Subject: Line-following robot with its own PC, one unit

Hello,

Our university group studies cheap optical ways of recognising a route painted on the floor. To test them we need a small wheeled research robot that follows such a line and carries its own PC. We need a single robot, in our researchers' hands as soon as possible. No others are planned.

It must carry a Baby-AT motherboard (220 x 193 mm), an ISA video card and a 3.5 inch floppy drive (101.6 mm wide, 25.4 mm high). We probe and rewire constantly, so the electronics must stay open to reach. A battery change must not mean taking the PC off.

It runs indoors on a level painted floor with joints up to 2 mm high, in a hall with windows. It should reach 0.25 m/s and turn round in an aisle 700 mm wide. Please keep it within 480 x 400 x 420 mm and 12 kg, so that one person can lift it onto a bench.

The robot should see the line anywhere in a band 80 mm wide and place it to 15 mm. It should also tell the line's direction while standing still. For our logs it must measure travel at each wheel in steps of 1.5 mm or less.

Our chargers are for 12 V. Average consumption should be about 40 W, and one charge should last 1.5 hours.

Students will be walking around it. It needs a stop button that brings it to rest within 100 mm. Releasing the button must not start it again, and a crashed program must also cut the drive.

Regards,
Mobile robotics group

---

## What the hall and the PC ask for

The battery weighs 2.6 kg, and adding up all the pieces with their hardware gives about 9.6 kg. I use 9.6 kg (94 N) for the loads.

With the centre of mass near the middle of the decks, the drive wheels carry 122/182 of the weight, or about 32 N each. The load cases for each wheel are:

- **Rolling:** at 3% resistance, 94 N x 0.03 x 35 mm / 2 = 0.05 N m.
- **A 2 mm joint:** a 70 mm wheel meets the edge 11.7 mm ahead of its axle, so 32 N x 11.7 mm = 0.37 N m.
- **A seized drive at speed:** all the weight pitches onto two skidding wheels. At a friction of 1, 94 N x 35 mm / 2 = 1.6 N m. Pins and tyres must survive this.

## Choices that shape the robot

| Choice | Taken | Alternative | Why it loses |
|---|---|---|---|
| Layout | Two decks, 400 x 320 | One deck, 480 x 400 | With the axle 60 ahead of the middle, the rear corners sweep 2 x √(300² + 200²) = 721 mm; the aisle is 700 |
| Steering | Two driven wheels, two casters | Steered wheels | At 35° lock and 182 wheelbase, the radius is 260 to the middle and 420 to the side: an 840 mm circle |
| Reduction | Upright motor and worm | Gearmotor in line with the axle | A 74 motor and a gearbox of about 40 reach from the hub at y = 125 to y = 11, through the sensor's space |
| Line sensing | Two columns of detectors | One column | It gives an offset but no direction at standstill |
| Frame | Screwed angle | Welded angle | Welding pulls it out of square, and it can't be taken apart for changes |

## Two open decks

The lower frame is 20 x 20 x 3 angle and the upper one 25 x 25 x 3. The rails are mitred 0.3 mm short at each end, so the steel corner plates set the frame's size. Four posts, 14 mm square, hold the frames apart.

Battery, converter and drives go below, with the PC on top and open all round. Two 3 mm cross plates carry everything heavy on the lower deck.

## A worm drive that stands up

The motor is a bought 12 V, 10 W type, 38 mm across. A one-start worm and a 40-tooth wheel bring 3,200 rpm down to 80 rpm. On a 70 mm tyre that is 0.29 m/s.

| At the wheel | Needed | Given |
|---|---|---|
| Steady running | 0.05 N m | 22 mN m x 40 x 0.25 = 0.22 N m |
| 2 mm joint | 0.37 N m | 48 mN m x 40 x 0.36 = 0.69 N m at the current limit; x 0.25 = 0.48 N m with tired grease |

Full speed on the level takes about 0.25 A, so 0.022 x 335 + 0.25 x 1.8 = 7.8 V. The motor rail still gives 9.7 V when the battery is nearly flat, which leaves 1.9 V for the bridge's own loss of a few tenths.

The bracket is a tapered slice of 40 x 80 x 3 rectangular tube, so one piece holds both axle bushes, the worm's foot bush and the motor mount's spigot. A 634 ball bearing in the mount takes the worm's thrust, which is 0.7 N m / 10 mm = 70 N at peak. A slit coupling, which gives lengthways, keeps that thrust off the motor.

The axle is 5.95 mm alloy steel. Its weakest place is the outer 2 mm pin hole inside the bracket. With half the robot on one wheel, the moment is 47 N x 29.5 mm at the outer bush and three quarters of that at the hole. Over 8.9 mm³ this gives 117 MPa. A skid adds floor friction and 160 N from the worm and roughly doubles that, against a yield of at least 750 MPa for 42CrMo4 sold tempered. As the axle turns, the 117 MPa reverses; a notch factor of 3 makes it 350 MPa, under the fatigue limit of about 450. The 2 mm spring pin through the worm wheel bears about 2.8 kN in double shear, so 2.8 kN x 3 mm = 8 N m against the skid's 1.6.

The encoder disc has 45 slots. Counting all four edges gives 180 steps a turn, or 1.2 mm each.

## Stopping without pitching over

With the mass about 145 mm high, the casters lift off the floor at 9.81 x 60 / 145 = 4.1 m/s². Shorting the motors could stop the worms faster than that, and the PC would drop back with a jolt at every stop, so the bridges go open and the robot coasts. The two 100 g rotors, 25 mm across, then hold 0.88 J and the robot ½ x 9.6 x 0.29² = 0.40 J. Against 2.8 N of rolling resistance and 2 x 2.2 mN m x 40 / 35 mm = 5 N of motor drag, it stops in 1.28 / 7.8 = 0.16 m, which is too far.

As it drops out, the motor relay must therefore put a resistor across each motor, worked out and tested to stop within 100 mm at well under 4.1 m/s²; this takes extra contacts and leads. The model that follows doesn't have these resistors yet, and it can't be released without them and your answer on the sensor board.

The stop button and the PC's watchdog both open the motor relay. The relay holds its own coil, so only the start button brings the power back.

## Seeing the line in daylight

Fourteen infrared pairs look down in two columns of seven, 13 mm apart along each column and 44 mm between columns. Each detector sits behind a 4 mm aperture in a black baffle and sees a spot about one pitch wide. The emitters flash, and the level measured in the dark is taken off before amplification.

## Making one robot

At one unit no tool pays for itself, so most pieces come from stock sections, laser-cut sheet and bar. That saves waiting for tools, but there is no delivery date until the bought parts' lead times are in.

| Pieces | Material | Process | What it asks of the shape |
|---|---|---|---|
| Rails, posts, heat sink | Aluminium 6063-T6 | Sawn, drilled | Constant section |
| Gear brackets | Aluminium 6063-T6 tube | Sawn, faced, reamed | Opposite seats reamed in line |
| Deck, cross plates, rear panel, battery tray and strap, sensor box | Aluminium 5052-H32 | Laser, bent where needed | One thickness, reliefs at corners |
| Motor mounts, encoder discs | Aluminium 6061-T6 | Turned; disc slots milled | Mount's face and bore in one chucking |
| Axles, worm shafts | 42CrMo4, bought tempered | Turned, milled, ground | Grooves and pin holes cut before grinding |
| Bushes | Phosphor bronze | Turned | Press seats |
| Hubs; baffles | Acetal | Turned and milled; sawn and drilled | Flutes open to one side |
| Tyres | Natural rubber | Cut from sheet | Same profile through the width |
| Drive cradle; corner plates | Galvanised steel; S235, zinc plated | Laser; cradle bent | Cradle takes clinched fasteners |
| Bezel | PA12 | Powder printed | Snaps need no tool |
| Circuit boards | FR4 | Etched, drilled, soldered | Flat, 1.6 mm thick |

Motors, worm sets, couplings, bearings, casters, battery, converter and PC parts are bought.

## Cables and the way in

Ribbons from the interface card pass down through a rubber-edged hatch in the deck. One goes to the relay board, the other behind the front plate and into the sensor box. Encoder leads rise through two grommets. Battery, converter and stop loop have plugs of different sizes, so they can't be swapped with each other. But the battery's plug also fits a motor's header, and the converter's an encoder's: as all their pins are in use, these need plugs and headers of other sizes before release, which aren't in the model yet.

Assembly runs upwards:

1. Square the lower frame and bolt on the cross plates.
2. Build the drives, tightening each coupling's upper screw only after the motor's screws, so that nothing loads the motor shaft.
3. Fit casters, power electronics, sensor and rear panel.
4. Set the upper deck on its posts, then add the PC.
5. Slide the battery in last, between the left posts.

To change the battery, turn the main switch off, unclip the fuse holder, pull the leads off the tabs and undo the strap's two screws from below. Then slide out the strap and after it the battery. The PC stays in place.

## Check against the brief

| Target | Verdict |
|---|---|
| 480 x 400 x 420 mm | Met: about 416 x 345 x 367 over buttons and leads |
| 12 kg | Met by estimate: about 9.6 kg; to be weighed |
| 700 mm aisle | Met: the rear corners sweep about 610 mm |
| 0.25 m/s | Met: 0.29 m/s, also near the end of a charge |
| 2 mm joints | Met by calculation: 0.37 of 0.48 N m, with tired grease |
| 80 mm band, placed to 15 mm | Band met: 7 x 13 = 91 mm; 13 mm pitch, to be tested in sunlight |
| Direction at standstill | Met: two columns 44 mm apart, where one 13 mm pitch is about 16° |
| Travel steps of 1.5 mm | Met: 1.2 mm |
| PC parts carried, electronics open | Missed at the sensor board, met for all else: its box must come off first, with four screws. Can you accept that for this one board? |
| Battery change with the PC in place | Met |
| 12 V, about 40 W | 12 V battery; do your chargers suit sealed lead-acid and its 5.5 x 2.1 socket, 3 A at most? Consumption to be tested: estimate 3.3 A |
| 1.5 hours | Met by calculation: at 3.3 A the 9 Ah battery gives about two thirds of its nominal 108 Wh, so 72 Wh for the 60 needed. A 7 Ah block in the same case would give only 56, and this one 58 when worn to 80%, so it must be replaced before then; to be tested |
| Stop within 100 mm | Missed: it coasts about 160 mm, and (0.98 + 0.46) J / 7.8 N = 0.18 m from 0.31 m/s. The resistors' value, contacts and leads are still to be worked out, and tested from that speed |
| No restart by itself; cut-off after a crash | To be tested: the relay circuit is laid out for both |

These weak spots stay open:

- The gears are open and need fresh grease every 50 hours. A worm that runs dry can lock at speed and skid its wheel. At 0.31 m/s that lifts the mass by 5 mm at most, and tipping over takes √(60² + 145²) - 145 = 12 mm, so the robot rocks back. Can you keep to the 50 hours? If not, the gears need a closed housing.
- A full battery could drive the motors past 3,200 rpm, so the PC must cap the speed or the stopping distance grows. A crashed program can't, so each driver board itself holds its motor's mean voltage to 7.8 V: 7.8 / 0.022 = 355 rad/s, or 0.31 m/s at most.
- The tyres swell slightly when stretched on, so travel needs calibrating.
- Each post has one screw per end, so fore-and-aft stiffness of the upper deck is to be tried by hand; if it sways, the posts need gussets before release.

design.py (build123d, millimetres) builds the pieces and their assembly, and ends with product, the parts list, where each made piece names the folder of its shop programs. Its other words: bodies: what moves as one, the first standing still; joins: how the copies of a body hold; joints: a tree, each at 0 in the pose drawn; couples: gears, screws, belts and cables; rolls: how it runs on the floor; cables: drawn only; order: each copy with the way it comes from, and how far; show: about six seconds of the product at work; along: threaded on before the wire is fixed; yearly: how many are made in a year; spec: the ratings, loads, sizes and flows of such a product; drives: what moves each axis. Part 1 of 4:

FILE: design.py
"""Line-following research robot: two open decks, two worm-driven wheels, two casters and a bare PC. The front is +x."""

import math

from build123d import *


M3, M3_CORE, M3_CLEAR, M3_LOOSE, M3_SINK, M4_CLEAR, CLINCH_HOLE, WASHER_T = 3, 2.5, 3.4, 3.6, 6.8, 4.5, 4.2, 0.8
PCB, PCB_HOLE = 1.6, 3.2
STANDOFF, STUD = 15, 6
SIDES = (-1, 1)  # right, left, looking forward

# Frames
DECK_L, DECK_W, DECK_T, DECK_Z = 400, 320, 1.5, 230
RAIL_T, CORNER_R, LOWER_LEG, UPPER_LEG, LOWER_Z = 3, 3, 20, 25, 93
UPPER_Z = DECK_Z - DECK_T
FLOOR_Z, CEILING_Z = LOWER_Z + RAIL_T, UPPER_Z - RAIL_T
GAUGE = 11.5  # from a rail's heel to its line of holes
MITRE_GAP = 0.3  # off each end, so that the corner plates set the frame's size
SIDE_LINE, END_LINE = DECK_W / 2 - GAUGE, DECK_L / 2 - GAUGE
CORNER_HOLES, CORNER_LEG, CORNER_W, CORNER_T = (19, 28), 32, 15, 3
POST, POST_X, POST_SCREW_Z = 14, 140, (103, 217.5)
POST_Y = DECK_W / 2 - RAIL_T - POST / 2
DECK_SCREW_X, DECK_SCREW_Y = 120, 87
DECK_SCREWS = [(a * DECK_SCREW_X, s * SIDE_LINE) for a in SIDES for s in SIDES] + [(-END_LINE, s * DECK_SCREW_Y) for s in SIDES]
HATCH, HATCH_AT, HATCH_R = (46, 60), (62, -98), 6  # cable opening in the deck
EDGING_T, EDGING_LIP = 1, 2  # rubber U strip round the cable openings
PLATE_T, PLATE_GAP = 3, 0.5
PLATE_Z, PLATE_HALF = FLOOR_Z + PLATE_T, DECK_W / 2 - RAIL_T - PLATE_GAP
FRONT_PLATE_X, TONGUE_HALF, FRONT_BOLT_X = (0, 86), 68, (8, 78)
REAR_PLATE_X, REAR_BOLT_X = (-143, -66), (-124, -78)
PLATE_BOLTS = [(x, s * SIDE_LINE) for x in REAR_BOLT_X + FRONT_BOLT_X for s in SIDES]
TRIM_L, TRIM_H, TRIM_T = 106, 7, 1

# Rear panel; places on it are (y, z)
PANEL_W, PANEL_FLANGE, PANEL_T, PANEL_SCREW_Y = 210, 25, 1.5, 70
PANEL_X, PANEL_H = RAIL_T - DECK_L / 2, CEILING_Z - FLOOR_Z - 2 * PLATE_GAP
PANEL_Z = (FLOOR_Z + CEILING_Z) / 2
PANEL_SCREWS = [(s * PANEL_SCREW_Y, z) for z in POST_SCREW_Z for s in SIDES]
MAIN_SWITCH, ENABLE_SWITCH, ROCKER_CUT, TOGGLE_D = (-88, 156), (-88, 133), (19.2, 12.9), 6
STOP, JACK, STOP_D, JACK_D = (30, 175), (-45, 156), 16, 8
START, START_D = (JACK[0], ENABLE_SWITCH[1]), 12

# Drives
AXLE_X, DRIVE_Y, TYRE_D = 60, 97, 70
AXLE_Z = TYRE_D / 2
MODULE, TEETH, PRESSURE_ANGLE, BACKLASH, WORM_PITCH_D = 0.5, 40, 20, 0.09, 8
LEAD, LEAD_ANGLE = math.pi * MODULE, math.degrees(math.atan(MODULE / WORM_PITCH_D))
WORM_X = AXLE_X - (WORM_PITCH_D + MODULE * TEETH) / 2
WORM_D, WORM_ROOT_D, WORM_L = WORM_PITCH_D + 2 * MODULE, WORM_PITCH_D - 2.5 * MODULE, 12
WORM_HUB_D, WORM_HUB_L, WORM_PIN_D = 8, 5, 1.5
WORM_PIN_Z = (WORM_L + WORM_HUB_L) / 2
GEAR_D, GEAR_FACE, GEAR_BOSS_D, GEAR_BOSS_L, GEAR_PIN = MODULE * (TEETH + 2), 8, 12, 9, 9
GEAR_RIM_D, HOB_OVERSIZE = GEAR_D + MODULE, 2  # beside the throat; a hob that is this much larger in radius than the worm crowns the flanks
BRACKET_W, BRACKET_H, BRACKET_T, BRACKET_FOOT, BRACKET_TAPER = 40, 80, 3, 44, 15
BRACKET_SKIM = 0.3  # faced off the tube's roof
BRACKET_Z, ROOF_Z = FLOOR_Z + BRACKET_SKIM - BRACKET_H, FLOOR_Z + BRACKET_SKIM - BRACKET_T  # undersides of its floor and its roof
BRACKET_BOLT_X, BRACKET_BOLT_Y, DRIVER_HOLE = 78, 10, 6
MOTOR_D, MOTOR_TOP, MOTOR_SHAFT = 38, 203, 4
MOTOR_PILOT_L, MOTOR_PCD, MOTOR_SHAFT_L = 2, 25, 11
BEARING_D, BEARING_W, BEARING_RACE = 16, 5, 8  # 634; the motor's pilot and the mount's spigot have its diameter too
MOUNT_H, MOUNT_SHOULDER, MOUNT_THROAT, SPIGOT_L, SPIGOT_HOLE, KEY_HOLE = 30, 2, 13, 5.5, 17, 4
CIRCLIP_D, CIRCLIP_T, CIRCLIP_GROOVE = 16.8, 1, 1.1  # DIN 472 for a bore of 16
BEARING_Z, MOTOR_Z = PLATE_Z + MOUNT_SHOULDER, PLATE_Z + MOUNT_H
MOTOR_L = MOTOR_TOP - MOTOR_Z
BORE, RUN, SLIP, PRESS, LEAD_IN = 6, 0.05, 0.03, 0.03, 0.3  # reamed bore, running play, play of a spigot or under a set screw, interference, chamfer
BUSH_SEAT, BUSH_L, BUSH_FLANGE_D, BUSH_FLANGE_T = 8, 5, 11, 1
FOOT_SEAT, FOOT_D, FOOT_H, FOOT_PILOT, FOOT_DEPTH, FOOT_POCKET = 10, 12, 6, 3.8, 6, 6.6
SHAFT_Z, SHAFT_TOP, SHAFT_FLAT_L, JOURNAL_L, FLAT = 20.5, 116, 8, 7, 0.5
SHAFT_CLIP_D, SHAFT_CLIP_T, SHAFT_GROOVE = 3.2, 0.6, 0.65  # DIN 6799 for a shaft of 4
SHAFT_CLIP_Z = [BEARING_Z + (BEARING_W + s * (BEARING_W + SHAFT_GROOVE)) / 2 for s in SIDES]
COUPLING_D, COUPLING_L, COUPLING_Z, COUPLING_SCREW = 12, 18, 117, 6
# places along an axle are distances from the robot's middle
AXLE_D, AXLE_ENDS = BORE - RUN, (54, 151.5)
AXLE_FLAT, PIN_Y, PIN_D, PIN_L, AXLE_TAP = (57, 65), 126.5, 2, 14, 9
PIN_HOLES = [*[DRIVE_Y + s * GEAR_PIN for s in SIDES], PIN_Y]  # the worm wheel's on the left side and on the right, and the hub's
CLIP_D, CLIP_T, CLIP_GROOVE, SHIM_D, SHIM_T, END_FLOAT = 5, 0.7, 0.8, 12, 0.5, 0.1  # DIN 6799 and DIN 988; the float is that of both ends together
SHIM_Y = [DRIVE_Y + s * (BRACKET_W / 2 + BUSH_FLANGE_T + (END_FLOAT + SHIM_T) / 2) for s in SIDES]
CLIP_Y = [y + s * (SHIM_T + CLIP_T) / 2 for s, y in zip(SIDES, SHIM_Y)]
GROOVE_Y = [y - s * (CLIP_GROOVE - CLIP_T) / 2 for s, y in zip(SIDES, CLIP_Y)]  # a clip bears on the far flank of its groove
HUB_BOSS_Y, HUB_BOSS_D, HUB_Y, HUB_D, HUB_SEAT_D, HUB_RIM = 125, 16, (136, 153), 60, 58, 1.5
HUB_DISH_D, HUB_DISH, HUB_NAVE_Y, HUB_SLOT_W = (24, 52), 3, 152, 2.2
TYRE_W, TYRE_STRETCH = HUB_Y[1] - HUB_Y[0] - 2 * HUB_RIM, 2  # cut smaller than its seat, and stretched over the rim
LUGS, LUG_D, LUG_H = 18, 4, 1.5  # round lugs inside the tyre, in flutes across its seat
FLUTE_R = HUB_SEAT_D / 2 - LUG_H + LUG_D / 2
DISC_D, DISC_T, DISC_Y, DISC_BOSS_D, DISC_BOSS_L = 50, 1.5, 66, 14, 10
DISC_SLOTS, DISC_SLOT_W, DISC_SLOT_R = 45, 1.6, (20.2, 22.8)  # at a pitch of 3; all four edges count, 1.2 of travel each
READER_ANGLE, READER_R, READER_HOLE, READER_EAR = 120, 29, 9, 3
READER_HOLES = [Vector(READER_R, s * READER_HOLE).rotate(Axis.Z, READER_ANGLE) for s in SIDES]  # x and z from the axle
GROMMET_AT, GROMMET_HOLE = (40, 67), 9

# Casters
CASTER_X, CASTER_Y, CASTER_D, CASTER_W, CASTER_TRAIL, CASTER_H = -106, 110, 50, 46, 16, 61
CASTER_PLATE, CASTER_PLATE_T, CASTER_HOLES, CASTER_STEM, CASTER_GAP = 45, 2, 33, 8, 18
CASTER_BOLTS = [(CASTER_X + a * CASTER_HOLES / 2, s * CASTER_Y + b * CASTER_HOLES / 2) for s in SIDES for a in SIDES for b in SIDES]
SPACER_L = FLOOR_Z - CASTER_H

# Track sensor
SENSOR_X, SENSOR_L, SENSOR_W, SENSOR_Z, SENSOR_T = 90, 80, 112, 44, 1
SENSOR_H, SENSOR_FLANGE = FLOOR_Z - SENSOR_Z, 12
SENSOR_SCREWS = [(a * (SENSOR_L / 2 + 7), s * 51) for a in SIDES for s in SIDES]
SENSOR_WINDOW, SENSOR_PORT, SENSOR_PORT_R, SENSOR_PORT_Z = (15, 88), (24, 12), 4, 36
PAIRS, PAIR_PITCH, COLUMN_X, PAIR_GAP, OPTIC_HOLE, LEAD_PITCH, LEAD_HOLE = 7, 13, 22, 7.5, 6, 2.54, 0.9
PAIR_Y = [(k - (PAIRS - 1) / 2) * PAIR_PITCH for k in range(PAIRS)]
EMITTERS = [(a * COLUMN_X - PAIR_GAP / 2, y) for a in SIDES for y in PAIR_Y]
DETECTORS = [(x + PAIR_GAP, y) for x, y in EMITTERS]
BAFFLE_W, BAFFLE_H, BAFFLE_L, BAFFLE_Z, BAFFLE_OFFSET, BAFFLE_SCREW_Y, BAFFLE_TAP = 18, 25, SENSOR_W - 2 * SENSOR_T, 46.5, 4, 50, 8.5
APERTURE, APERTURE_L = 4, 3  # under each detector, which then sees a spot about one pitch wide
SENSOR_BOARD, SENSOR_BOARD_Z = (72, 108), BAFFLE_Z + BAFFLE_H
SENSOR_BOARD_HOLES = [(a * COLUMN_X - BAFFLE_OFFSET, s * BAFFLE_SCREW_Y) for a in SIDES for s in SIDES]

# Battery
BATTERY, BATTERY_X, BATTERY_TAB_Y, BATTERY_TABS = (94, 151, 65), -103, -62, 45  # 12 V 9 Ah block, on its side, tabs forward and away from the posts
FUSE_D, FUSE_L, FUSE_BARREL, FUSE_CLIP_L, FUSE_CLIP_T, FUSE_CLIP_BARB, FUSE_DROP = 11, 42, 9, 10, 1, 0.4, 7
FUSE_AT = (-62, -100, UPPER_Z - FUSE_DROP)  # in the plus lead, under the deck above its tab
TRAY_T, TRAY_L, TRAY_W, TRAY_LIP, TRAY_EAR = 1.5, 96, 156, 8, (132, 30)
TRAY_Z, TRAY_HOLES = PLATE_Z + STANDOFF, [(a * 30, s * 55) for a in SIDES for s in SIDES]
MAT, MAT_T, MAT_HOLE, PAD, PAD_T, PAD_SQUEEZE = (90, 146), 3, 8, (80, 22), 6, 2
BATTERY_Z = TRAY_Z + TRAY_T + MAT_T
STRAP_W, STRAP_SPAN, STRAP_SCREW_X = 25, 100, 59
STRAP_H = MAT_T + BATTERY[2] + PAD_T - PAD_SQUEEZE + TRAY_T

# Power electronics
CONVERTER, CONVERTER_X, CONVERTER_STEP = (97, 97, 36), 146.5, 12
CONVERTER_HOLES = [(x, s * 40) for x in (-36, 24) for s in SIDES]
TERMINALS, TERMINAL_PITCH, TERMINAL_H = 7, 11, 19
SINK_X, SINK_L, SINK_BASE, SINK_H, SINK_LEGS, FINS, FIN_T, FIN_PITCH = 55, 60, 6, 31, 40, 18, 2, 6.5
SINK_W, SINK_Z = (FINS - 1) * FIN_PITCH + FIN_T, PLATE_Z + SINK_LEGS
SINK_HOLES = [(a * 23, s * 7 * FIN_PITCH) for a in SIDES for s in SIDES]
BRIDGE_HOLES, BRIDGE_TAB, BRIDGE_PAD_T, BRIDGE_BUSH_T = [(-17.5, s * 4 * FIN_PITCH) for s in SIDES], 1.3, 0.3, 1
BRIDGE_BODY, BRIDGE_ROWS, BRIDGE_PINS, BRIDGE_PIN_HOLE = (-12.7, -3.5), (-20.7, -15.6), 7, 1.1  # TO-220-7: along x from its screw
BRIDGE, BRIDGE_X, BRIDGE_PLUGS = (36, 50), 6, {"bridge": (-12, 0, 90)}  # board behind the heat sink
BRIDGE_CHIP_X, BRIDGE_BOARD_HOLES = SINK_X + BRIDGE_HOLES[0][0] - BRIDGE_X, [(4, s * 3 * FIN_PITCH) for s in SIDES]
BRIDGE_FEET = [(BRIDGE_X + x, middle + y) for _, middle in BRIDGE_HOLES for x, y in BRIDGE_BOARD_HOLES]
BLOCK_AT, BLOCK = (62, -137), (16, 20, 16)
PLUG_H, PLUG_PITCH, PLUG_HOLE = 20, 3.96, 1.7
PLUG_WAYS = {"link": 7, "right": 7, "left": 7, "encoder": 4, "motor": 2, "bridge": 9, "battery": 2, "converter": 4, "stop": 3}
PLUG_PITCHES = dict.fromkeys(PLUG_WAYS, PLUG_PITCH) | {"stop": LEAD_PITCH}  # the stop loop's plug fits no header that carries power
DRIVER, DRIVER_X, DRIVER_Y, DRIVER_Z = (125, 74), 132.5, 93.5, PLATE_Z + STANDOFF
DRIVER_HOLES = [(a * (END_LINE - DRIVER_X), b * 31) for a in SIDES for b in SIDES]
DRIVER_FEET = [(DRIVER_X + x, s * DRIVER_Y + y) for s in SIDES for x, y in DRIVER_HOLES]
RAIL_FEET = [(x, y) for x, y in DRIVER_FEET if x == END_LINE and abs(y) > TONGUE_HALF]
PLATE_FEET = [p for p in DRIVER_FEET if p not in RAIL_FEET]
DRIVER_PLUGS = {"link": (2, -29, 0), "encoder": (31, -29, 0), "motor": (54, -12, 90), "bridge": (-54, 0, 90)}  # x, y, turn
RELAY, RELAY_AT, RELAY_LEGS = (72, 118), (140, -76), 30
RELAY_Z, RELAY_HOLES = UPPER_Z - RELAY_LEGS, [(x, s * 53) for x in (-14, 28) for s in SIDES]
RELAY_FEET = [(RELAY_AT[0] + x, RELAY_AT[1] + y) for x, y in RELAY_HOLES]
RELAY_PLUGS = {"right": (28, 26, 90), "left": (28, -26, 90), "battery": (6, 51, 0), "converter": (6, -51, 0), "stop": (-28, -36, 90), "ribbon": (-28, 14, 90)}
HEADER_W, HEADER_H, HEADER_FLOOR, RIBBON_PLUG_W, RIBBON_PLUG_H, RIBBON_LEVEL = 8.9, 9, 2.5, 6.2, 14, 11.5
DISK_WAYS, CONTROL_WAYS, SENSOR_WAYS = 34, 16, 10
RIBBON_PITCH, RIBBON_T, CONTACT_GRIP = 1.27, 0.9, 0.04  # sprung contacts and spring pins stand in by this much

# PC
BOARD_X, BOARD_Y, BOARD_Z = (-157, 36), (-137, 83), DECK_Z + STANDOFF  # Baby-AT, 220 wide
BOARD_TOP = BOARD_Z + PCB
BOARD_HOLES = [(-115, -131), (-150, -30), (-150, 77), (-100, 10), (28, 77), (28, -20), (28, -131)]
SLOT_PITCH, SLOT_H, SLOT_DEPTH, ISA_X, ISA_Y, PCI_X = 20.32, 15, 7.6, -57, 25, -45  # ISA and PCI slots
FINGER_X, TONGUES = 8, ((-132.1, -83.8), (-78.7, 2.5))  # ISA 16-bit edge, from contact 1
CARD_Z = BOARD_TOP + SLOT_H - SLOT_DEPTH
CARD_X, CARD_H, CARD_SHOULDER, CARD_HEEL = (-203, 16), 113, 8.5, 17
CARD_HEADERS = {"control": (5.5, 96, 90), "sensor": (5.5, 70, 90)}
VIDEO_X, VIDEO_H, VIDEO_Y, VIDEO_SOCKET_Z = (-135, 30), 82, ISA_Y + 2 * SLOT_PITCH, 59
VIDEO_BRACKET, VIDEO_BRACKET_TOP = (0.8, 18.4, 120), 102  # ISA card bracket
CPU_AT, CPU_SOCKET_H, CPU_SINK_H, FAN, FAN_H = (-125, -72), 5.5, 10.5, 44, 10
MEMORY_X, MEMORY_Y, MEMORY_PITCH = -51, -127, 7.6
DISK_HEADER_X, DISK_HEADER_Y = -19, (-76, -65, -54)
POWER_HEADER_AT, KEYBOARD_AT, PORT_HEADER_AT, CHOKE_AT = (14, -113), (28, -114), (31, -77), (-130, -124)
CRADLE_X, CRADLE_W, CRADLE_L, CRADLE_H, CRADLE_T = 123, 146, 162, 40, 1  # 5.25 inch bay
CRADLE_HOLE_Y, CRADLE_HOLE_Z = (36.6, 115.8), (11, 22.5)
CRADLE_ACCESS_Y, CRADLE_ACCESS_Z, CRADLE_ACCESS_D = (81, 141), 13.5, 13
CRADLE_SLOT_Y, CRADLE_SLOT = (37, 115.5), (18.5, 4)
CATCH_Y, CATCH_Z, CATCH = 155, 35.5, (5, 4)
FLOOR_CATCH = (11, 8, 2)  # window in the floor's corner: in from the wall, long, up the wall
FLOOR_CATCH_Y = CATCH_Y + (CATCH[0] - FLOOR_CATCH[1]) / 2
DISK, DISK_Y, DISK_SPACER = (101.6, 144, 25.4), 20, 5  # 3.5 inch drive
DISK_Z, DISK_HOLES = DECK_Z + CRADLE_T + DISK_SPACER, [(a * 47, y) for a in SIDES for y in (60, 130)]
DISK_SPACER_D, DISK_HEAD_HOLE, CRADLE_NUTS = 5.4, 7, [(0, 35), (0, 120)]
DISK_PLUG_X, DISK_PLUG_Z = 19, 7
BEZEL, BEZEL_TAB, BARB, BARB_PLAY, BEZEL_PLAY = (148, 6, 42), (1, 12, 9), 0.7, 0.4, 0.6  # tabs and barbs
FLOOR_TAB_X, FLOOR_TAB_W = 66, 6
LOOSE_PLUGS = [(100, -131, 57), (139, -99, 12)]
SMALL_PLUG, SMALL_PLUG_AT, DISK_POWER_X, DISK_POWER_DEPTH = (13, 12, 5), (187, -100), -35, 4
FAN_PLUG, FAN_PLUG_AT, TAPE = (5, 2.5, 12), (35, -169, 234), (7.4, 8, 14)

BOTTOM, TOP = (Align.CENTER, Align.CENTER, Align.MIN), (Align.CENTER, Align.CENTER, Align.MAX)


def shifted(plane, *origin):
    return Plane(origin, plane.x_dir, plane.z_dir)


def turned(outline):
    """A half section of (radius, height) points, for revolving about z."""
    with BuildSketch(Plane.XZ) as half:
        Polygon(*outline, align=None)
    return half.sketch


def folded(line, t, plane):
    """The section of a sheet of thickness t, bent along a middle line with an inside radius of t."""
    with BuildSketch(plane) as section:
        with BuildLine():
            FilletPolyline(*line, radius=1.5 * t)
        trace(line_width=t)
    return section.sketch


def channel(width, height, t):
    return [(t / 2 - width / 2, height), (t / 2 - width / 2, t / 2), (width / 2 - t / 2, t / 2), (width / 2 - t / 2, height)]


def drilled(d, spots, plane=Plane.XY):
    """Circles for through holes."""
    with BuildSketch(plane) as circles:
        with Locations(*spots):
            Circle(d / 2)
    return circles.sketch


def blind_thread(depth):
    """Half section of a blind M3 hole from z = 0 down: thread, core drill and its point."""
    core = depth + 1.5
    return [(0, 0), (M3 / 2, 0), (M3 / 2, -depth), (M3_CORE / 2, -depth), (M3_CORE / 2, -core), (0, -core - 0.3 * M3_CORE)]


THROUGH = dict(amount=DECK_L, both=True, mode=Mode.SUBTRACT)

# ---------------------------------------------------------------- frames

# A rail lies along x with its heel on that axis: length, leg, plain and tapped holes in the flange, holes (x, height) in the web.
LOWER_WEB, UPPER_WEB = POST_SCREW_Z[0] - LOWER_Z, UPPER_Z - POST_SCREW_Z[1]
RAILS = {
    "lower right": (DECK_L, LOWER_LEG, [*REAR_BOLT_X, *FRONT_BOLT_X], [], [(s * POST_X, LOWER_WEB) for s in SIDES]),
    "lower left": (DECK_L, LOWER_LEG, [-x for x in REAR_BOLT_X + FRONT_BOLT_X], [], [(s * POST_X, LOWER_WEB) for s in SIDES]),
    "lower front": (DECK_W, LOWER_LEG, [], [y for x, y in DRIVER_FEET if x == END_LINE], []),
    "lower rear": (DECK_W, LOWER_LEG, [], [], [(s * PANEL_SCREW_Y, LOWER_WEB) for s in SIDES]),
    "upper side": (DECK_L, UPPER_LEG, [], [s * DECK_SCREW_X for s in SIDES], [(s * POST_X, UPPER_WEB) for s in SIDES]),
    "upper front": (DECK_W, UPPER_LEG, [], [], []),
    "upper rear": (DECK_W, UPPER_LEG, [], [s * DECK_SCREW_Y for s in SIDES], [(s * PANEL_SCREW_Y, UPPER_WEB) for s in SIDES]),
}


def rail(length, leg, plain, tapped, web):
    with BuildPart() as part:
        with BuildSketch(Plane.YZ):
            Polygon((0, 0), (leg, 0), (leg, RAIL_T), (RAIL_T, RAIL_T), (RAIL_T, leg), (0, leg), align=None)
        extrude(amount=length / 2, both=True)
        with BuildSketch():  # mitres
            Trapezoid(length - 2 * MITRE_GAP, leg, 45, align=(Align.CENTER, Align.MIN))
            with Locations((0, leg)):
                RectangleRounded(length, 2 * leg, CORNER_R, mode=Mode.INTERSECT)
        extrude(amount=leg, mode=Mode.INTERSECT)
        with Locations(*[Pos(s * (length / 2 - x), GAUGE) * Rot(180, 0, 0) for s in SIDES for x in CORNER_HOLES]):
            CounterSinkHole(M3_CLEAR / 2, M3_SINK / 2, RAIL_T, 90)
        for d, places in ((M4_CLEAR, plain), (M3, tapped)):
            if places:
                extrude(drilled(d, [(x, GAUGE) for x in places]), **THROUGH)
        if web:
            extrude(drilled(M3_LOOSE, web, Plane.XZ), **THROUGH)
    return part.part


def make_lower_right_rail():
    return rail(*RAILS["lower right"])


def make_lower_left_rail():
    return rail(*RAILS["lower left"])


def make_lower_front_rail():
    return rail(*RAILS["lower front"])


def make_lower_rear_rail():
    return rail(*RAILS["lower rear"])


def make_upper_side_rail():
    return rail(*RAILS["upper side"])


def make_upper_front_rail():
    return rail(*RAILS["upper front"])


def make_upper_rear_rail():
    return rail(*RAILS["upper rear"])


CORNER_SCREWS = [(x, GAUGE) for x in CORNER_HOLES] + [(GAUGE, y) for y in CORNER_HOLES]


def make_corner_plate():  # its origin is the frame's outer corner
    near, far = GAUGE - CORNER_W / 2, GAUGE + CORNER_W / 2
    with BuildPart() as part:
        with BuildSketch() as outline:
            Polygon((near, near), (CORNER_LEG, near), (CORNER_LEG, far), (far, far), (far, CORNER_LEG), (near, CORNER_LEG), align=None)
            fillet(outline.vertices(), 2)
        extrude(amount=CORNER_T)
        extrude(drilled(M3, CORNER_SCREWS), **THROUGH)
    return part.part


def make_post():
    with BuildPart() as part:
        Box(POST, POST, CEILING_Z - FLOOR_Z, align=BOTTOM)
        extrude(drilled(M3, [(0, z - FLOOR_Z) for z in POST_SCREW_Z], Plane.XZ), **THROUGH)
    return part.part


def make_deck():
    with BuildPart() as part:
        with BuildSketch():
            RectangleRounded(DECK_L, DECK_W, CORNER_R)
            with Locations(HATCH_AT):
                RectangleRounded(*HATCH, HATCH_R, mode=Mode.SUBTRACT)
        extrude(amount=DECK_T)
        extrude(drilled(M3_CLEAR, DECK_SCREWS + BOARD_HOLES + RELAY_FEET + [(CRADLE_X + x, y) for x, y in CRADLE_NUTS]), **THROUGH)
        extrude(drilled(DISK_HEAD_HOLE, [(CRADLE_X + x, y) for x, y in DISK_HOLES]), **THROUGH)  # the heads of the floppy drive's screws drop in
    return part.part


def edging(size, r, t):
    """U strip as it lies round an opening in a sheet of thickness t."""
    with BuildPart() as part:
        with BuildSketch(Plane.XY.offset(-EDGING_T), Plane.XY.offset(t)):
            RectangleRounded(*[v + 2 * EDGING_LIP for v in size], r + EDGING_LIP)
        extrude(amount=EDGING_T)
        with BuildSketch():
            RectangleRounded(*size, r)
        extrude(amount=t)
        with BuildSketch():
            RectangleRounded(*[v - 2 * EDGING_T for v in size], r - EDGING_T)
        extrude(**THROUGH)
    return part.part


MOTOR_SCREWS = [(WORM_X, s * DRIVE_Y + b * MOTOR_PCD / 2) for s in SIDES for b in SIDES]
BRACKET_BOLTS = [(BRACKET_BOLT_X, s * DRIVE_Y + b * BRACKET_BOLT_Y) for s in SIDES for b in SIDES]
FRONT_PLATE_TAPS = [p for p in PLATE_FEET if p[0] != END_LINE] + [(SENSOR_X + x, y) for x, y in SENSOR_SCREWS] + [BLOCK_AT]
REAR_PLATE_TAPS = [(BATTERY_X + x, y) for x, y in TRAY_HOLES]


def make_front_plate():  # carries drives, sensor and power electronics
    rear, front = FRONT_PLATE_X
    nose = DECK_L / 2 - RAIL_T - PLATE_GAP
    half = [(rear, -PLATE_HALF), (front, -PLATE_HALF), (front, -TONGUE_HALF), (nose, -TONGUE_HALF)]
    with BuildPart() as part:
        with BuildSketch() as outline:
            Polygon(*half, *[(x, -y) for x, y in reversed(half)], align=None)
            fillet(outline.vertices(), CORNER_R)
        extrude(amount=PLATE_T)
        extrude(drilled(M4_CLEAR, [p for p in PLATE_BOLTS if p[0] in FRONT_BOLT_X]), **THROUGH)
        extrude(drilled(SPIGOT_HOLE, [(WORM_X, s * DRIVE_Y) for s in SIDES]), **THROUGH)
        extrude(drilled(GROMMET_HOLE, [(GROMMET_AT[0], s * GROMMET_AT[1]) for s in SIDES]), **THROUGH)
        extrude(drilled(M3_CLEAR, MOTOR_SCREWS + BRACKET_BOLTS + [p for p in PLATE_FEET if p[0] == END_LINE]), **THROUGH)
        extrude(drilled(M3_CLEAR, [(SINK_X + x, y) for x, y in SINK_HOLES] + BRIDGE_FEET + [(CONVERTER_X + x, y) for x, y in CONVERTER_HOLES]), **THROUGH)
        extrude(drilled(M3, FRONT_PLATE_TAPS), **THROUGH)
    return part.part


def make_rear_plate():  # carries casters and battery; notched round the posts
    rear, front = REAR_PLATE_X
    notch_x, notch_y = POST / 2 - POST_X + 1, POST_Y - POST / 2 - 1
    half = [(rear, -notch_y), (notch_x, -notch_y), (notch_x, -PLATE_HALF), (front, -PLATE_HALF)]
    with BuildPart() as part:
        with BuildSketch() as outline:
            Polygon(*half, *[(x, -y) for x, y in reversed(half)], align=None)
            fillet(outline.vertices(), 2)
        extrude(amount=PLATE_T)
        extrude(drilled(M4_CLEAR, CASTER_BOLTS + [p for p in PLATE_BOLTS if p[0] in REAR_BOLT_X]), **THROUGH)
        extrude(drilled(M3, REAR_PLATE_TAPS), **THROUGH)
    return part.part


def on_panel(*places):
    return [(y, z - PANEL_Z) for y, z in places]


PANEL_HOLES = [(CLINCH_HOLE, on_panel(*PANEL_SCREWS)), *[(d + 0.2, on_panel(p)) for d, p in ((TOGGLE_D, ENABLE_SWITCH), (STOP_D, STOP), (START_D, START), (JACK_D, JACK))]]


def make_rear_panel():
    with BuildPart() as part:
        extrude(folded(channel(PANEL_W, PANEL_FLANGE, PANEL_T), PANEL_T, Plane.XZ), amount=PANEL_H / 2, both=True, dir=(0, 1, 0))
        for d, places in PANEL_HOLES:
            extrude(drilled(d, places), **THROUGH)
        with BuildSketch():
            with Locations(*on_panel(MAIN_SWITCH)):
                Rectangle(*ROCKER_CUT, rotation=90)
        extrude(**THROUGH)
    return part.part


TRIM_SECTION = [(-RAIL_T / 2 - TRIM_T, TRIM_T), (-RAIL_T / 2 - TRIM_T, TRIM_T - TRIM_H), (-RAIL_T / 2, TRIM_T - TRIM_H), (-RAIL_T / 2, 0)]
TRIM_SECTION += [(-y, z) for y, z in reversed(TRIM_SECTION)]


def make_edge_trim():  # insulates the rail under the converter's terminals
    with BuildPart() as part:
        with BuildSketch(Plane.YZ):
            Polygon(*TRIM_SECTION, align=None)
        extrude(amount=TRIM_L / 2, both=True)
    return part.part


# ---------------------------------------------------------------- drives


def make_gear_bracket():  # a slice of rectangular tube, sawn to a taper; its origin is on the axle
    middle = (0, 0, BRACKET_Z + BRACKET_H / 2 - AXLE_Z)
    top = BRACKET_FOOT + 2 * BRACKET_H * math.tan(math.radians(BRACKET_TAPER))
    worm = WORM_X - AXLE_X
    roof, floor = Plane.XY.offset(FLOOR_Z - AXLE_Z), Plane.XY.offset(BRACKET_Z + BRACKET_T - AXLE_Z)
    wall = dict(amount=-BRACKET_T, mode=Mode.SUBTRACT)
    screws = [(worm, s * MOTOR_PCD / 2) for s in SIDES]
    with BuildPart() as part:
        with BuildSketch(shifted(Plane.YZ, *middle)):
            Rectangle(BRACKET_W, BRACKET_H)
            Rectangle(BRACKET_W - 2 * BRACKET_T, BRACKET_H - 2 * BRACKET_T, mode=Mode.SUBTRACT)
        extrude(amount=top / 2, both=True)
        with BuildSketch(shifted(Plane.XZ, *middle)):
            Trapezoid(top, BRACKET_H, 90 - BRACKET_TAPER, rotation=180)
        extrude(amount=BRACKET_W, both=True, mode=Mode.INTERSECT)
        split(bisect_by=roof, keep=Keep.BOTTOM)
        with Locations(*[Pos(0, s * BRACKET_W / 2) * Rot(-90 * s, 0, 0) for s in SIDES]):
            CounterSinkHole(BUSH_SEAT / 2, BUSH_SEAT / 2 + LEAD_IN, BRACKET_T, 90)
        extrude(drilled(M3_CLEAR, READER_HOLES, Plane.XZ), **THROUGH)
        with Locations(shifted(roof, worm, 0, roof.origin.Z)):
            CounterSinkHole(BEARING_D / 2, BEARING_D / 2 + LEAD_IN, BRACKET_T, 90)  # for the mount's spigot, in line with the foot's seat
        extrude(drilled(M3_CLEAR, screws + [(BRACKET_BOLT_X - AXLE_X, s * BRACKET_BOLT_Y) for s in SIDES], roof), **wall)
        extrude(drilled(FOOT_SEAT, [(worm, 0)], floor), **wall)
        extrude(drilled(DRIVER_HOLE, screws, floor), **wall)  # a key reaches the motor's screws through these
    return part.part


def make_axle_bush():
    r, bore, c = (BUSH_SEAT + PRESS) / 2, BORE / 2, LEAD_IN
    with BuildPart() as part:
        revolve(turned([(bore, -BUSH_L), (r - c, -BUSH_L), (r, c - BUSH_L), (r, 0), (BUSH_FLANGE_D / 2, 0), (BUSH_FLANGE_D / 2, BUSH_FLANGE_T),
                        (bore + c, BUSH_FLANGE_T), (bore, BUSH_FLANGE_T - c)]), Axis.Z)
    return part.part


FOOT_APEX = FOOT_H - FOOT_POCKET - 0.3 * FOOT_PILOT


def make_foot_bush():  # guides the worm shaft's foot, which floats in it; blind, so that it keeps its grease
    r, bore, c, reamed = (FOOT_SEAT + PRESS) / 2, MOTOR_SHAFT / 2, LEAD_IN, FOOT_H - FOOT_DEPTH
    with BuildPart() as part:
        revolve(turned([(0, -BRACKET_T), (r - c, -BRACKET_T), (r, c - BRACKET_T), (r, 0), (FOOT_D / 2, 0), (FOOT_D / 2, FOOT_H), (bore + c, FOOT_H), (bore, FOOT_H - c),
                        (bore, reamed), (FOOT_PILOT / 2, reamed), (FOOT_PILOT / 2, FOOT_H - FOOT_POCKET), (0, FOOT_APEX)]), Axis.Z)
    return part.part


KEY_HOLE_Z = [COUPLING_Z - PLATE_Z + s * COUPLING_SCREW for s in SIDES]


def make_motor_mount():  # one bore centres the motor and holds the worm shaft's bearing, between a shoulder and a circlip
    r, bore, spigot, throat, c = MOTOR_D / 2, BEARING_D / 2, (BEARING_D - SLIP) / 2, MOUNT_THROAT / 2, LEAD_IN
    with BuildPart() as part:
        revolve(turned([(throat, -SPIGOT_L), (spigot - c, -SPIGOT_L), (spigot, c - SPIGOT_L), (spigot, 0), (r, 0), (r, MOUNT_H), (bore + c, MOUNT_H), (bore, MOUNT_H - c),
                        (bore, MOUNT_SHOULDER), (throat, MOUNT_SHOULDER)]), Axis.Z)
        with Locations((0, 0, MOUNT_SHOULDER + BEARING_W)):
            Cylinder(CIRCLIP_D / 2, CIRCLIP_GROOVE, align=BOTTOM, mode=Mode.SUBTRACT)
        extrude(drilled(M3_CLEAR, [(0, s * MOTOR_PCD / 2) for s in SIDES]), **THROUGH)
        extrude(drilled(KEY_HOLE, [(0, z) for z in KEY_HOLE_Z], Plane.YZ), amount=r, mode=Mode.SUBTRACT)  # to the coupling's screws
    return part.part


def make_bearing_outer_ring():  # with its two shields
    with BuildPart() as part:
        Cylinder(BEARING_D / 2, BEARING_W, align=BOTTOM)
        chamfer(part.edges().filter_by(GeomType.CIRCLE), LEAD_IN)
        with Locations((0, 0, 0), (0, 0, BEARING_W)):
            Cylinder(MOUNT_THROAT / 2 - 0.2, 0.6, mode=Mode.SUBTRACT)
        Hole((BEARING_RACE + RUN) / 2)
    return part.part


def make_circlip():  # DIN 472, as it sits in its groove
    with BuildPart() as part:
        with BuildSketch():
            Circle(CIRCLIP_D / 2)
            with Locations((0.4, 0)):
                Circle(CIRCLIP_D / 2 - 1.6, mode=Mode.SUBTRACT)
            with PolarLocations(6.3, 2, -28, 112):  # lugs for the pliers
                Circle(1.7)
                Circle(0.85, mode=Mode.SUBTRACT)
            Rectangle(CIRCLIP_D, 3, align=(Align.MIN, Align.CENTER), mode=Mode.SUBTRACT)
        extrude(amount=CIRCLIP_T)
    return part.part


SHAFT_ENDS, SHAFT_GROOVES = (SHAFT_Z - AXLE_Z, SHAFT_TOP - AXLE_Z), [z - AXLE_Z for z in SHAFT_CLIP_Z]


def make_worm_shaft():  # tough as sold, not hardened, and ground all over; a clip on each side of its bearing takes the worm's thrust; its origin is the worm's middle
    (foot, top), r, journal, c, half = SHAFT_ENDS, MOTOR_SHAFT / 2, (MOTOR_SHAFT - RUN) / 2, LEAD_IN, SHAFT_GROOVE / 2
    with BuildPart() as part:
        revolve(turned([(0, foot), (journal - c, foot), (journal, foot + c), (journal, foot + JOURNAL_L), (r, foot + JOURNAL_L), (r, top - c), (r - c, top), (0, top)]), Axis.Z)
        for z in SHAFT_GROOVES:
            revolve(turned([(SHAFT_CLIP_D / 2, z - half), (r, z - half), (r, z + half), (SHAFT_CLIP_D / 2, z + half)]), Axis.Z, mode=Mode.SUBTRACT)
        with Locations((r, 0, top)):
            Box(2 * FLAT, MOTOR_SHAFT, SHAFT_FLAT_L, align=TOP, mode=Mode.SUBTRACT)
        extrude(drilled(WORM_PIN_D, [(0, WORM_PIN_Z)], Plane.YZ), **THROUGH)
    return part.part


def make_worm():  # one start, right-handed, with a hub for its pin
    root, out, half, slope = WORM_ROOT_D / 2, WORM_D / 2 + 0.1, WORM_L / 2, math.tan(math.radians(PRESSURE_ANGLE))
    floor, mouth = [(LEAD + BACKLASH) / 4 + (r - WORM_PITCH_D / 2) * slope for r in (root, out)]
    turns = math.ceil(half / LEAD) + 1
    with BuildPart() as groove:
        sweep(turned([(root, -floor), (out, -mouth), (out, mouth), (root, floor)]), Edge.make_helix(LEAD, LEAD, root), is_frenet=True)
    with BuildPart() as part:
        Cylinder(WORM_D / 2, WORM_L)
        for k in range(-turns, turns):
            add(Pos(0, 0, k * LEAD) * groove.part, mode=Mode.SUBTRACT)
        with Locations((0, 0, half)):
            Cylinder(WORM_HUB_D / 2, WORM_HUB_L, align=BOTTOM)
        with Locations((0, 0, half + WORM_HUB_L)):
            CounterSinkHole((MOTOR_SHAFT + SLIP) / 2, MOTOR_SHAFT / 2 + LEAD_IN, counter_sink_angle=90)
        extrude(drilled(WORM_PIN_D, [(0, WORM_PIN_Z)], Plane.YZ), **THROUGH)
    return part.part


def make_coupling():  # crossed slits let it bend and stretch
    r, bore, h, c = COUPLING_D / 2, (MOTOR_SHAFT + SLIP) / 2, COUPLING_L / 2, LEAD_IN
    with BuildPart() as part:
        revolve(turned([(bore, c - h), (bore + c, -h), (r, -h), (r, h), (bore + c, h), (bore, h - c)]), Axis.Z)
        with Locations(*[Rot(0, 0, turn) * Pos(r / 2, 0, (k - 1.5) * 1.4) for k, turn in enumerate((0, 180, 90, 270))]):
            Box(COUPLING_D, COUPLING_D + 1, 0.4, mode=Mode.SUBTRACT)
        extrude(drilled(M3, [(0, s * COUPLING_SCREW) for s in SIDES], Plane.YZ), amount=r, mode=Mode.SUBTRACT)
    return part.part


def tooth_gap():
    """The involute gap of the worm wheel's middle plane, on the x axis."""
    pitch, alpha = MODULE * TEETH / 2, math.radians(PRESSURE_ANGLE)
    base, radii = pitch * math.cos(alpha), (pitch - 1.25 * MODULE, pitch, pitch + 1.25 * MODULE)
    involute = lambda a: math.tan(a) - a
    half = lambda r: math.degrees((LEAD + BACKLASH) / 4 / pitch - involute(alpha) + involute(math.acos(min(base / r, 1))))
    flanks = [[Vector(r, 0).rotate(Axis.Z, s * half(r)) for r in radii] for s in SIDES]
    with BuildSketch() as gap:
        with BuildLine():
            for flank in flanks:
                ThreePointArc(*flank)
            for k in (0, -1):
                Line(*[flank[k] for flank in flanks])
        make_face()
    return gap.sketch


def make_worm_wheel():  # throat and gaps wrap round the worm, and the gaps lean at its lead angle
    hob = AXLE_X - WORM_X + HOB_OVERSIZE
    with BuildPart() as gap:
        revolve(tooth_gap().rotate(Axis((hob, 0, 0), (0, 1, 0)), -60), Axis((hob, 0, 0), (0, 1, 0)), 120)
    with BuildPart() as part:
        Cylinder(GEAR_RIM_D / 2, GEAR_FACE)
        Torus(hob, hob - GEAR_D / 2, mode=Mode.SUBTRACT)
        with PolarLocations(0, TEETH):
            add(Rot(-LEAD_ANGLE, 0, 0) * gap.part, mode=Mode.SUBTRACT)
        with Locations((0, 0, GEAR_FACE / 2)):
            Cylinder(GEAR_BOSS_D / 2, GEAR_BOSS_L, align=BOTTOM)
        with Locations((0, 0, GEAR_FACE / 2 + GEAR_BOSS_L)):
            CounterSinkHole(BORE / 2, BORE / 2 + LEAD_IN, counter_sink_angle=90)
        extrude(drilled(PIN_D, [(0, GEAR_PIN)], Plane.YZ), **THROUGH)  # its pin bears 8 N m
    return part.part


def make_axle():
    (inner, outer), r, c = AXLE_ENDS, AXLE_D / 2, LEAD_IN
    with BuildPart() as part:
        revolve(turned([(0, inner), (r - c, inner), (r, inner + c), (r, outer - c), (r - c, outer), (0, outer)]), Axis.Z)
        for y in GROOVE_Y:
            revolve(turned([(CLIP_D / 2, y - CLIP_GROOVE / 2), (r, y - CLIP_GROOVE / 2), (r, y + CLIP_GROOVE / 2), (CLIP_D / 2, y + CLIP_GROOVE / 2)]), Axis.Z, mode=Mode.SUBTRACT)
        with Locations((BORE / 2, 0, AXLE_FLAT[0])):  # for the encoder disc's screw
            Box(2 * FLAT, BORE, AXLE_FLAT[1] - AXLE_FLAT[0], align=BOTTOM, mode=Mode.SUBTRACT)
        extrude(drilled(PIN_D, [(0, y) for y in PIN_HOLES], Plane.YZ), **THROUGH)
        revolve(turned([(x, outer + z) for x, z in blind_thread(AXLE_TAP)]), Axis.Z, mode=Mode.SUBTRACT)
    return part.part


def make_wheel_hub():
    (inner, outer), r, seat, bore, c = HUB_Y, HUB_D / 2, HUB_SEAT_D / 2, BORE / 2, LEAD_IN
    dish_in, dish_out = HUB_DISH_D[0] / 2, HUB_DISH_D[1] / 2
    with BuildPart() as part:
        revolve(turned([(bore + c, HUB_BOSS_Y), (HUB_BOSS_D / 2, HUB_BOSS_Y), (HUB_BOSS_D / 2, inner), (r, inner), (r, inner + HUB_RIM), (seat, inner + HUB_RIM), (seat, outer - HUB_RIM),
                        (r, outer - HUB_RIM), (r, outer), (dish_in, outer), (dish_in, HUB_NAVE_Y), (bore, HUB_NAVE_Y), (bore, HUB_BOSS_Y + c)]), Axis.Z)
        with BuildSketch(Plane.XZ):
            with Locations(((dish_in + dish_out) / 2, outer + HUB_DISH)):
                RectangleRounded(dish_out - dish_in, 4 * HUB_DISH, HUB_DISH)
        revolve(axis=Axis.Z, mode=Mode.SUBTRACT)
        with Locations((0, 0, HUB_NAVE_Y)):
            Cylinder(dish_in + HUB_DISH, HUB_DISH, align=BOTTOM, mode=Mode.SUBTRACT)
        with Locations((0, 0, PIN_Y + PIN_D / 2)):  # slot for the drive pin
            Box(HUB_BOSS_D, HUB_SLOT_W, PIN_Y + PIN_D / 2 - HUB_BOSS_Y, align=TOP, mode=Mode.SUBTRACT)
        with BuildSketch(Plane.XY.offset(inner)):  # flutes, through the inner lip and up to the outer one
            with PolarLocations(FLUTE_R, LUGS):
                Circle(LUG_D / 2)
        extrude(amount=HUB_RIM + TYRE_W, mode=Mode.SUBTRACT)
    return part.part


def make_tyre():  # 60 Shore A; its lugs carry the torque, at 0.15 MPa in a skid
    with BuildPart() as part:
        with BuildSketch():
            Circle(TYRE_D / 2)
            Circle((HUB_SEAT_D - TYRE_STRETCH) / 2, mode=Mode.SUBTRACT)
            with PolarLocations(FLUTE_R - TYRE_STRETCH / 2, LUGS):
                Circle(LUG_D / 2)
        extrude(amount=TYRE_W)
    return part.part


def make_encoder_disc():
    with BuildPart() as part:
        with BuildSketch():
            Circle(DISC_D / 2)
            with PolarLocations(sum(DISC_SLOT_R) / 2, DISC_SLOTS):
                SlotCenterToCenter(DISC_SLOT_R[1] - DISC_SLOT_R[0], DISC_SLOT_W, mode=Mode.SUBTRACT)
        extrude(amount=DISC_T)
        Cylinder(DISC_BOSS_D / 2, DISC_BOSS_L, align=TOP)
        with Locations((0, 0, DISC_T)):
            CounterSinkHole(BORE / 2, BORE / 2 + LEAD_IN, counter_sink_angle=90)
        extrude(drilled(M3, [(0, -DISC_BOSS_L / 2)], Plane.YZ), amount=DISC_BOSS_D / 2, mode=Mode.SUBTRACT)
    return part.part


def make_optical_switch():  # x runs out from the axle, z along it
    cheek = DRIVE_Y - BRACKET_W / 2
    with BuildPart() as part:
        with BuildSketch(Plane.XY.offset(cheek)):
            with Locations((READER_R, 0)):
                SlotCenterToCenter(2 * READER_HOLE, 7, rotation=90)
        extrude(amount=-READER_EAR)
        with Locations((DISC_D / 2, 0, cheek)):
            Box(14, 10, 16, align=TOP)
        with Locations((DISC_D / 2 - 4, 0, DISC_Y + DISC_T / 2)):
            Box(10, 10, 3.5, mode=Mode.SUBTRACT)
        extrude(drilled(M3_CLEAR, [(READER_R, s * READER_HOLE) for s in SIDES]), **THROUGH)
    return part.part


MOTOR_TAB_Y, MOTOR_TAB_H, MOTOR_TAP, MOTOR_STAKE = 12, 5, 6, 18  # stakes: below the top
MAGNET_Z = (16, MOTOR_L - 28)


def make_motor():  # can with magnets, face with pilot, end cap staked in, with two tabs
    r, bore, pilot, cap, (low, high) = MOTOR_D / 2, MOTOR_SHAFT / 2 + 0.02, (BEARING_D - SLIP) / 2, MOTOR_L - 3, MAGNET_Z
    with BuildPart() as part:
        revolve(turned([(bore, -MOTOR_PILOT_L), (pilot, -MOTOR_PILOT_L), (pilot, 0), (r, 0), (r, cap - 9), (r - 0.4, cap - 8.5), (r, cap - 8), (r, cap - 3), (r - 3, cap), (6, cap), (5, MOTOR_L), (0, MOTOR_L),
                        (0, cap), (bore, cap), (bore, cap - 6), (r - 2, cap - 6), (r - 2, high), (r - 6, high), (r - 6, low), (r - 2, low), (r - 2, 7), (bore, 7)]), Axis.Z)
        extrude(drilled(M3, [(0, s * MOTOR_PCD / 2) for s in SIDES]), amount=MOTOR_TAP, mode=Mode.SUBTRACT)
        with Locations(*[(0, s * MOTOR_TAB_Y, cap) for s in SIDES]):
            Box(2.8, 0.8, MOTOR_TAB_H, align=BOTTOM)
        with Locations((0, 0, MOTOR_L - MOTOR_STAKE)):
            with PolarLocations(r, 4, 20):
                Box(1.6, 3, 4, mode=Mode.SUBTRACT)
    return part.part


def make_motor_rotor():  # shaft, armature and commutator
    r, core, low, high = MOTOR_SHAFT / 2, MOTOR_D / 2 - 6.5, MAGNET_Z[0] + 2, MAGNET_Z[1] - 2
    with BuildPart() as part:
        revolve(turned([(0, -MOTOR_SHAFT_L), (r, -MOTOR_SHAFT_L), (r, 7.1), (4, 7.1), (core - 2, 12), (core - 2, low), (core, low), (core, high), (core - 2, high), (core - 2, high + 6), (5, high + 8),
                        (5, MOTOR_L - 9.1), (r, MOTOR_L - 9.1), (r, MOTOR_L - 4), (0, MOTOR_L - 4)]), Axis.Z)
        with Locations((r, 0, -MOTOR_SHAFT_L)):
            Box(2 * FLAT, MOTOR_SHAFT, SHAFT_FLAT_L, align=BOTTOM, mode=Mode.SUBTRACT)
    return part.part


def make_grommet():
    r = GROMMET_HOLE / 2
    with BuildPart() as part:
        revolve(turned([(3, -1.5), (r + 1.5, -1.5), (r + 1.5, 0), (r, 0), (r, PLATE_T), (r + 1.5, PLATE_T), (r + 1.5, PLATE_T + 1.5), (3, PLATE_T + 1.5)]), Axis.Z)
    return part.part

# ---------------------------------------------------------------- casters; their origin is on the floor under the stem


def make_caster_plate():
    with BuildPart() as part:
        with BuildSketch(Plane.XY.offset(CASTER_H)):
            RectangleRounded(CASTER_PLATE, CASTER_PLATE, 5)
            with GridLocations(CASTER_HOLES, CASTER_HOLES, 2, 2):
                Circle(M4_CLEAR / 2, mode=Mode.SUBTRACT)
        extrude(amount=-CASTER_PLATE_T)
        with Locations((0, 0, CASTER_H)):
            Cylinder(CASTER_STEM / 2, 28, align=TOP)
    return part.part


def make_caster_body():
    r, axle = CASTER_D / 2, shifted(Plane.XZ, -CASTER_TRAIL, 0, CASTER_D / 2)
    with BuildPart() as part:
        with BuildSketch(axle):  # hood
            Circle(r + 3)
            Circle(r + 1, mode=Mode.SUBTRACT)
            with Locations((0, -2)):
                Rectangle(3 * r, 2 * r, align=(Align.CENTER, Align.MAX), mode=Mode.SUBTRACT)
        extrude(amount=CASTER_W / 2, both=True)
        with BuildSketch(axle):  # web between the wheels
            Circle(r + 2)
            with Locations((0, -12)):
                Rectangle(3 * r, 2 * r, align=(Align.CENTER, Align.MAX), mode=Mode.SUBTRACT)
        extrude(amount=CASTER_GAP / 2 - 0.3, both=True)
        with Locations((0, 0, CASTER_H - CASTER_PLATE_T)):
            Cylinder(CASTER_STEM, 30, align=TOP)
            Cylinder(CASTER_STEM / 2 + 0.05, 26.5, align=TOP, mode=Mode.SUBTRACT)
        extrude(drilled(BORE + 0.1, [(0, 0)], axle), **THROUGH)
    return part.part


def make_caster_wheels():  # the pair on its axle, about z
    r, inner, outer = CASTER_D / 2, CASTER_GAP / 2, CASTER_W / 2
    half = [(BORE / 2, inner), (r - 1, inner), (r, inner + 1), (r, outer - 2), (r - 2, outer), (r - 12, outer + 1), (0, outer + 1.5)]
    with BuildPart() as part:
        revolve(turned([(x, -z) for x, z in reversed(half)] + half), Axis.Z)
    return part.part


# ---------------------------------------------------------------- track sensor

BAFFLE_SCREWS = [(a * COLUMN_X + BAFFLE_OFFSET, BAFFLE_Z + BAFFLE_H / 2 - SENSOR_Z) for a in SIDES]


def make_sensor_box():
    t, h, x = SENSOR_T, SENSOR_H, (SENSOR_L - SENSOR_T) / 2
    hat = [(-SENSOR_L / 2 - SENSOR_FLANGE, h - t / 2), (-x, h - t / 2), (-x, t / 2), (x, t / 2), (x, h - t / 2), (SENSOR_L / 2 + SENSOR_FLANGE, h - t / 2)]
    with BuildPart() as part:
        extrude(folded(hat, t, Plane.XZ), amount=SENSOR_W / 2, both=True, dir=(0, 1, 0))
        with Locations(*[(0, s * SENSOR_W / 2, 0) for s in SIDES]):  # corner reliefs
            Box(SENSOR_L, 4 * t, 2.5 * t, align=BOTTOM, mode=Mode.SUBTRACT)
        extrude(folded(channel(SENSOR_W, h - t, t), t, Plane.YZ), amount=SENSOR_L / 2 - 2 * t, both=True, dir=(1, 0, 0))
        with BuildSketch():
            with Locations(*[(a * COLUMN_X, 0) for a in SIDES]):
                RectangleRounded(*SENSOR_WINDOW, 3)
        extrude(amount=t, mode=Mode.SUBTRACT)
        with BuildSketch(Plane.YZ):  # the ribbon's way in
            with Locations((0, SENSOR_PORT_Z)):
                RectangleRounded(*SENSOR_PORT, SENSOR_PORT_R)
        extrude(amount=-SENSOR_L, mode=Mode.SUBTRACT)
        extrude(drilled(M3_CLEAR, SENSOR_SCREWS), **THROUGH)
        extrude(drilled(M3_CLEAR, BAFFLE_SCREWS, Plane.XZ), **THROUGH)
    return part.part


BAFFLE_EMITTERS, BAFFLE_DETECTORS = [[(a * PAIR_GAP / 2, y) for y in PAIR_Y] for a in SIDES]
APERTURE_CONE = 0.3 * (OPTIC_HOLE - APERTURE)  # left by the larger drill's point


def make_baffle():  # each emitter and detector looks down a black bore of its own
    with BuildPart() as thread:
        revolve(turned(blind_thread(BAFFLE_TAP)), Axis.Z)
    with BuildPart() as stopped:
        revolve(turned([(0, 0), (APERTURE / 2, 0), (APERTURE / 2, APERTURE_L), (OPTIC_HOLE / 2, APERTURE_L + APERTURE_CONE), (OPTIC_HOLE / 2, BAFFLE_H), (0, BAFFLE_H)]), Axis.Z)
    with BuildPart() as part:
        Box(BAFFLE_W, BAFFLE_L, BAFFLE_H, align=BOTTOM)
        extrude(drilled(OPTIC_HOLE, BAFFLE_EMITTERS), **THROUGH)
        with Locations(*BAFFLE_DETECTORS):
            add(stopped.part, mode=Mode.SUBTRACT)
        with Locations(*[Pos(-BAFFLE_OFFSET, s * BAFFLE_SCREW_Y, BAFFLE_H) for s in SIDES], *[Pos(BAFFLE_OFFSET, s * BAFFLE_L / 2, BAFFLE_H / 2) * Rot(-90 * s, 0, 0) for s in SIDES]):
            add(thread.part, mode=Mode.SUBTRACT)
    return part.part


def plug_pins(ways, pitch):
    return [Vector((k - (ways - 1) / 2) * pitch, 0) for k in range(ways)]


def circuit_board(size, holes, leads=(), plugs={}, lead_hole=LEAD_HOLE):
    with BuildPart() as part:
        Box(*size, PCB, align=BOTTOM)
        extrude(drilled(PCB_HOLE, holes), **THROUGH)
        if leads:
            extrude(drilled(lead_hole, leads), **THROUGH)
        for name, (x, y, turn) in plugs.items():
            if PLUG_PITCHES.get(name) == PLUG_PITCH:
                extrude(drilled(PLUG_HOLE, [Vector(x, y) + pin.rotate(Axis.Z, turn) for pin in plug_pins(PLUG_WAYS[name], PLUG_PITCH)]), **THROUGH)
    return part.part


def make_sensor_board():
    return circuit_board(SENSOR_BOARD, SENSOR_BOARD_HOLES, [(x, y + s * LEAD_PITCH / 2) for x, y in EMITTERS + DETECTORS for s in SIDES])


def make_optic():  # 5 mm package of emitter and detector
    with BuildPart() as part:
        Cylinder(2.5, 8.6, align=BOTTOM)
        fillet(part.edges().sort_by(Axis.Z)[-1], 2.4)
        Cylinder(2.9, 1, align=BOTTOM)
        with GridLocations(LEAD_PITCH, 0, 2, 1):
            Box(0.5, 0.5, 4, align=TOP)
    return part.part


# ---------------------------------------------------------------- battery and power electronics


def make_battery():
    depth, length, height = BATTERY
    with BuildPart() as part:
        Box(*BATTERY, align=BOTTOM)
        fillet(part.edges().filter_by(Axis.X), 3)
        with BuildSketch(Plane.YZ.offset(depth / 2 - 11)):  # seam of the lid
            with Locations((0, height / 2)):
                Rectangle(length + 2, height + 2)
                RectangleRounded(length - 1, height - 1, 3, mode=Mode.SUBTRACT)
        extrude(amount=1, mode=Mode.SUBTRACT)
        with Locations(*[(depth / 2, BATTERY_TAB_Y, (height + s * BATTERY_TABS) / 2) for s in SIDES]):
            Box(12, 0.8, 4.8)
    return part.part


def make_battery_tray():
    with BuildPart() as part:
        extrude(folded(channel(TRAY_W, TRAY_LIP, TRAY_T), TRAY_T, Plane.YZ), amount=TRAY_L / 2, both=True, dir=(1, 0, 0))
        with BuildSketch():
            RectangleRounded(*TRAY_EAR, CORNER_R)
        extrude(amount=TRAY_T)
        extrude(drilled(M3_CLEAR, TRAY_HOLES), **THROUGH)
        extrude(drilled(M3_LOOSE, [(s * STRAP_SCREW_X, 0) for s in SIDES]), **THROUGH)
    return part.part


def make_battery_strap():
    t, x = TRAY_T, (STRAP_SPAN - TRAY_T) / 2
    hat = [(-TRAY_EAR[0] / 2, t / 2), (-x, t / 2), (-x, STRAP_H - t / 2), (x, STRAP_H - t / 2), (x, t / 2), (TRAY_EAR[0] / 2, t / 2)]
    with BuildPart() as part:
        extrude(folded(hat, t, Plane.XZ), amount=STRAP_W / 2, both=True, dir=(0, 1, 0))
        extrude(drilled(CLINCH_HOLE, [(s * STRAP_SCREW_X, 0) for s in SIDES]), **THROUGH)
    return part.part


def make_battery_mat():
    with BuildPart() as part:
        with BuildSketch():
            RectangleRounded(*MAT, CORNER_R)
        extrude(amount=MAT_T)
        extrude(drilled(MAT_HOLE, TRAY_HOLES), **THROUGH)
    return part.part


def make_strap_pad():
    with BuildPart() as part:
        with BuildSketch():
            RectangleRounded(*PAD, CORNER_R)
        extrude(amount=PAD_T)
    return part.part


def make_converter():  # perforated case, stepped back over the terminals
    length, width, height = CONVERTER
    with BuildPart() as part:
        Box(*CONVERTER, align=BOTTOM)
        with Locations((length / 2, 0, 2)):
            Box(2 * CONVERTER_STEP, width - 2, height, align=BOTTOM, mode=Mode.SUBTRACT)
        with Locations((-CONVERTER_STEP / 2, 0, 6)):
            Box(length - CONVERTER_STEP - 2, width - 2, height - 7, align=BOTTOM, mode=Mode.SUBTRACT)
        with BuildSketch(Plane.XY.offset(height)):
            with Locations((-CONVERTER_STEP / 2, 0)):
                with GridLocations(7, 7, 11, 13):
                    Circle(2.25)
        extrude(amount=-1, mode=Mode.SUBTRACT)
        with Locations((length / 2 - CONVERTER_STEP, width / 2 - 4.5, height - 12)):  # vent beside the terminals
            Box(4, 2, 10, align=BOTTOM, mode=Mode.SUBTRACT)
        with Locations((length / 2 - CONVERTER_STEP + 5, width / 2 - 5, 2)):  # trimmer block under it, with two holes
            Box(10, 8, TERMINAL_H + 1, align=BOTTOM)
        extrude(drilled(1.8, [(width / 2 - 4, TERMINAL_H - z) for z in (0, 3)], Plane.YZ.offset(length / 2)), amount=-5, mode=Mode.SUBTRACT)
        extrude(drilled(M3, CONVERTER_HOLES), amount=5, mode=Mode.SUBTRACT)
    return part.part
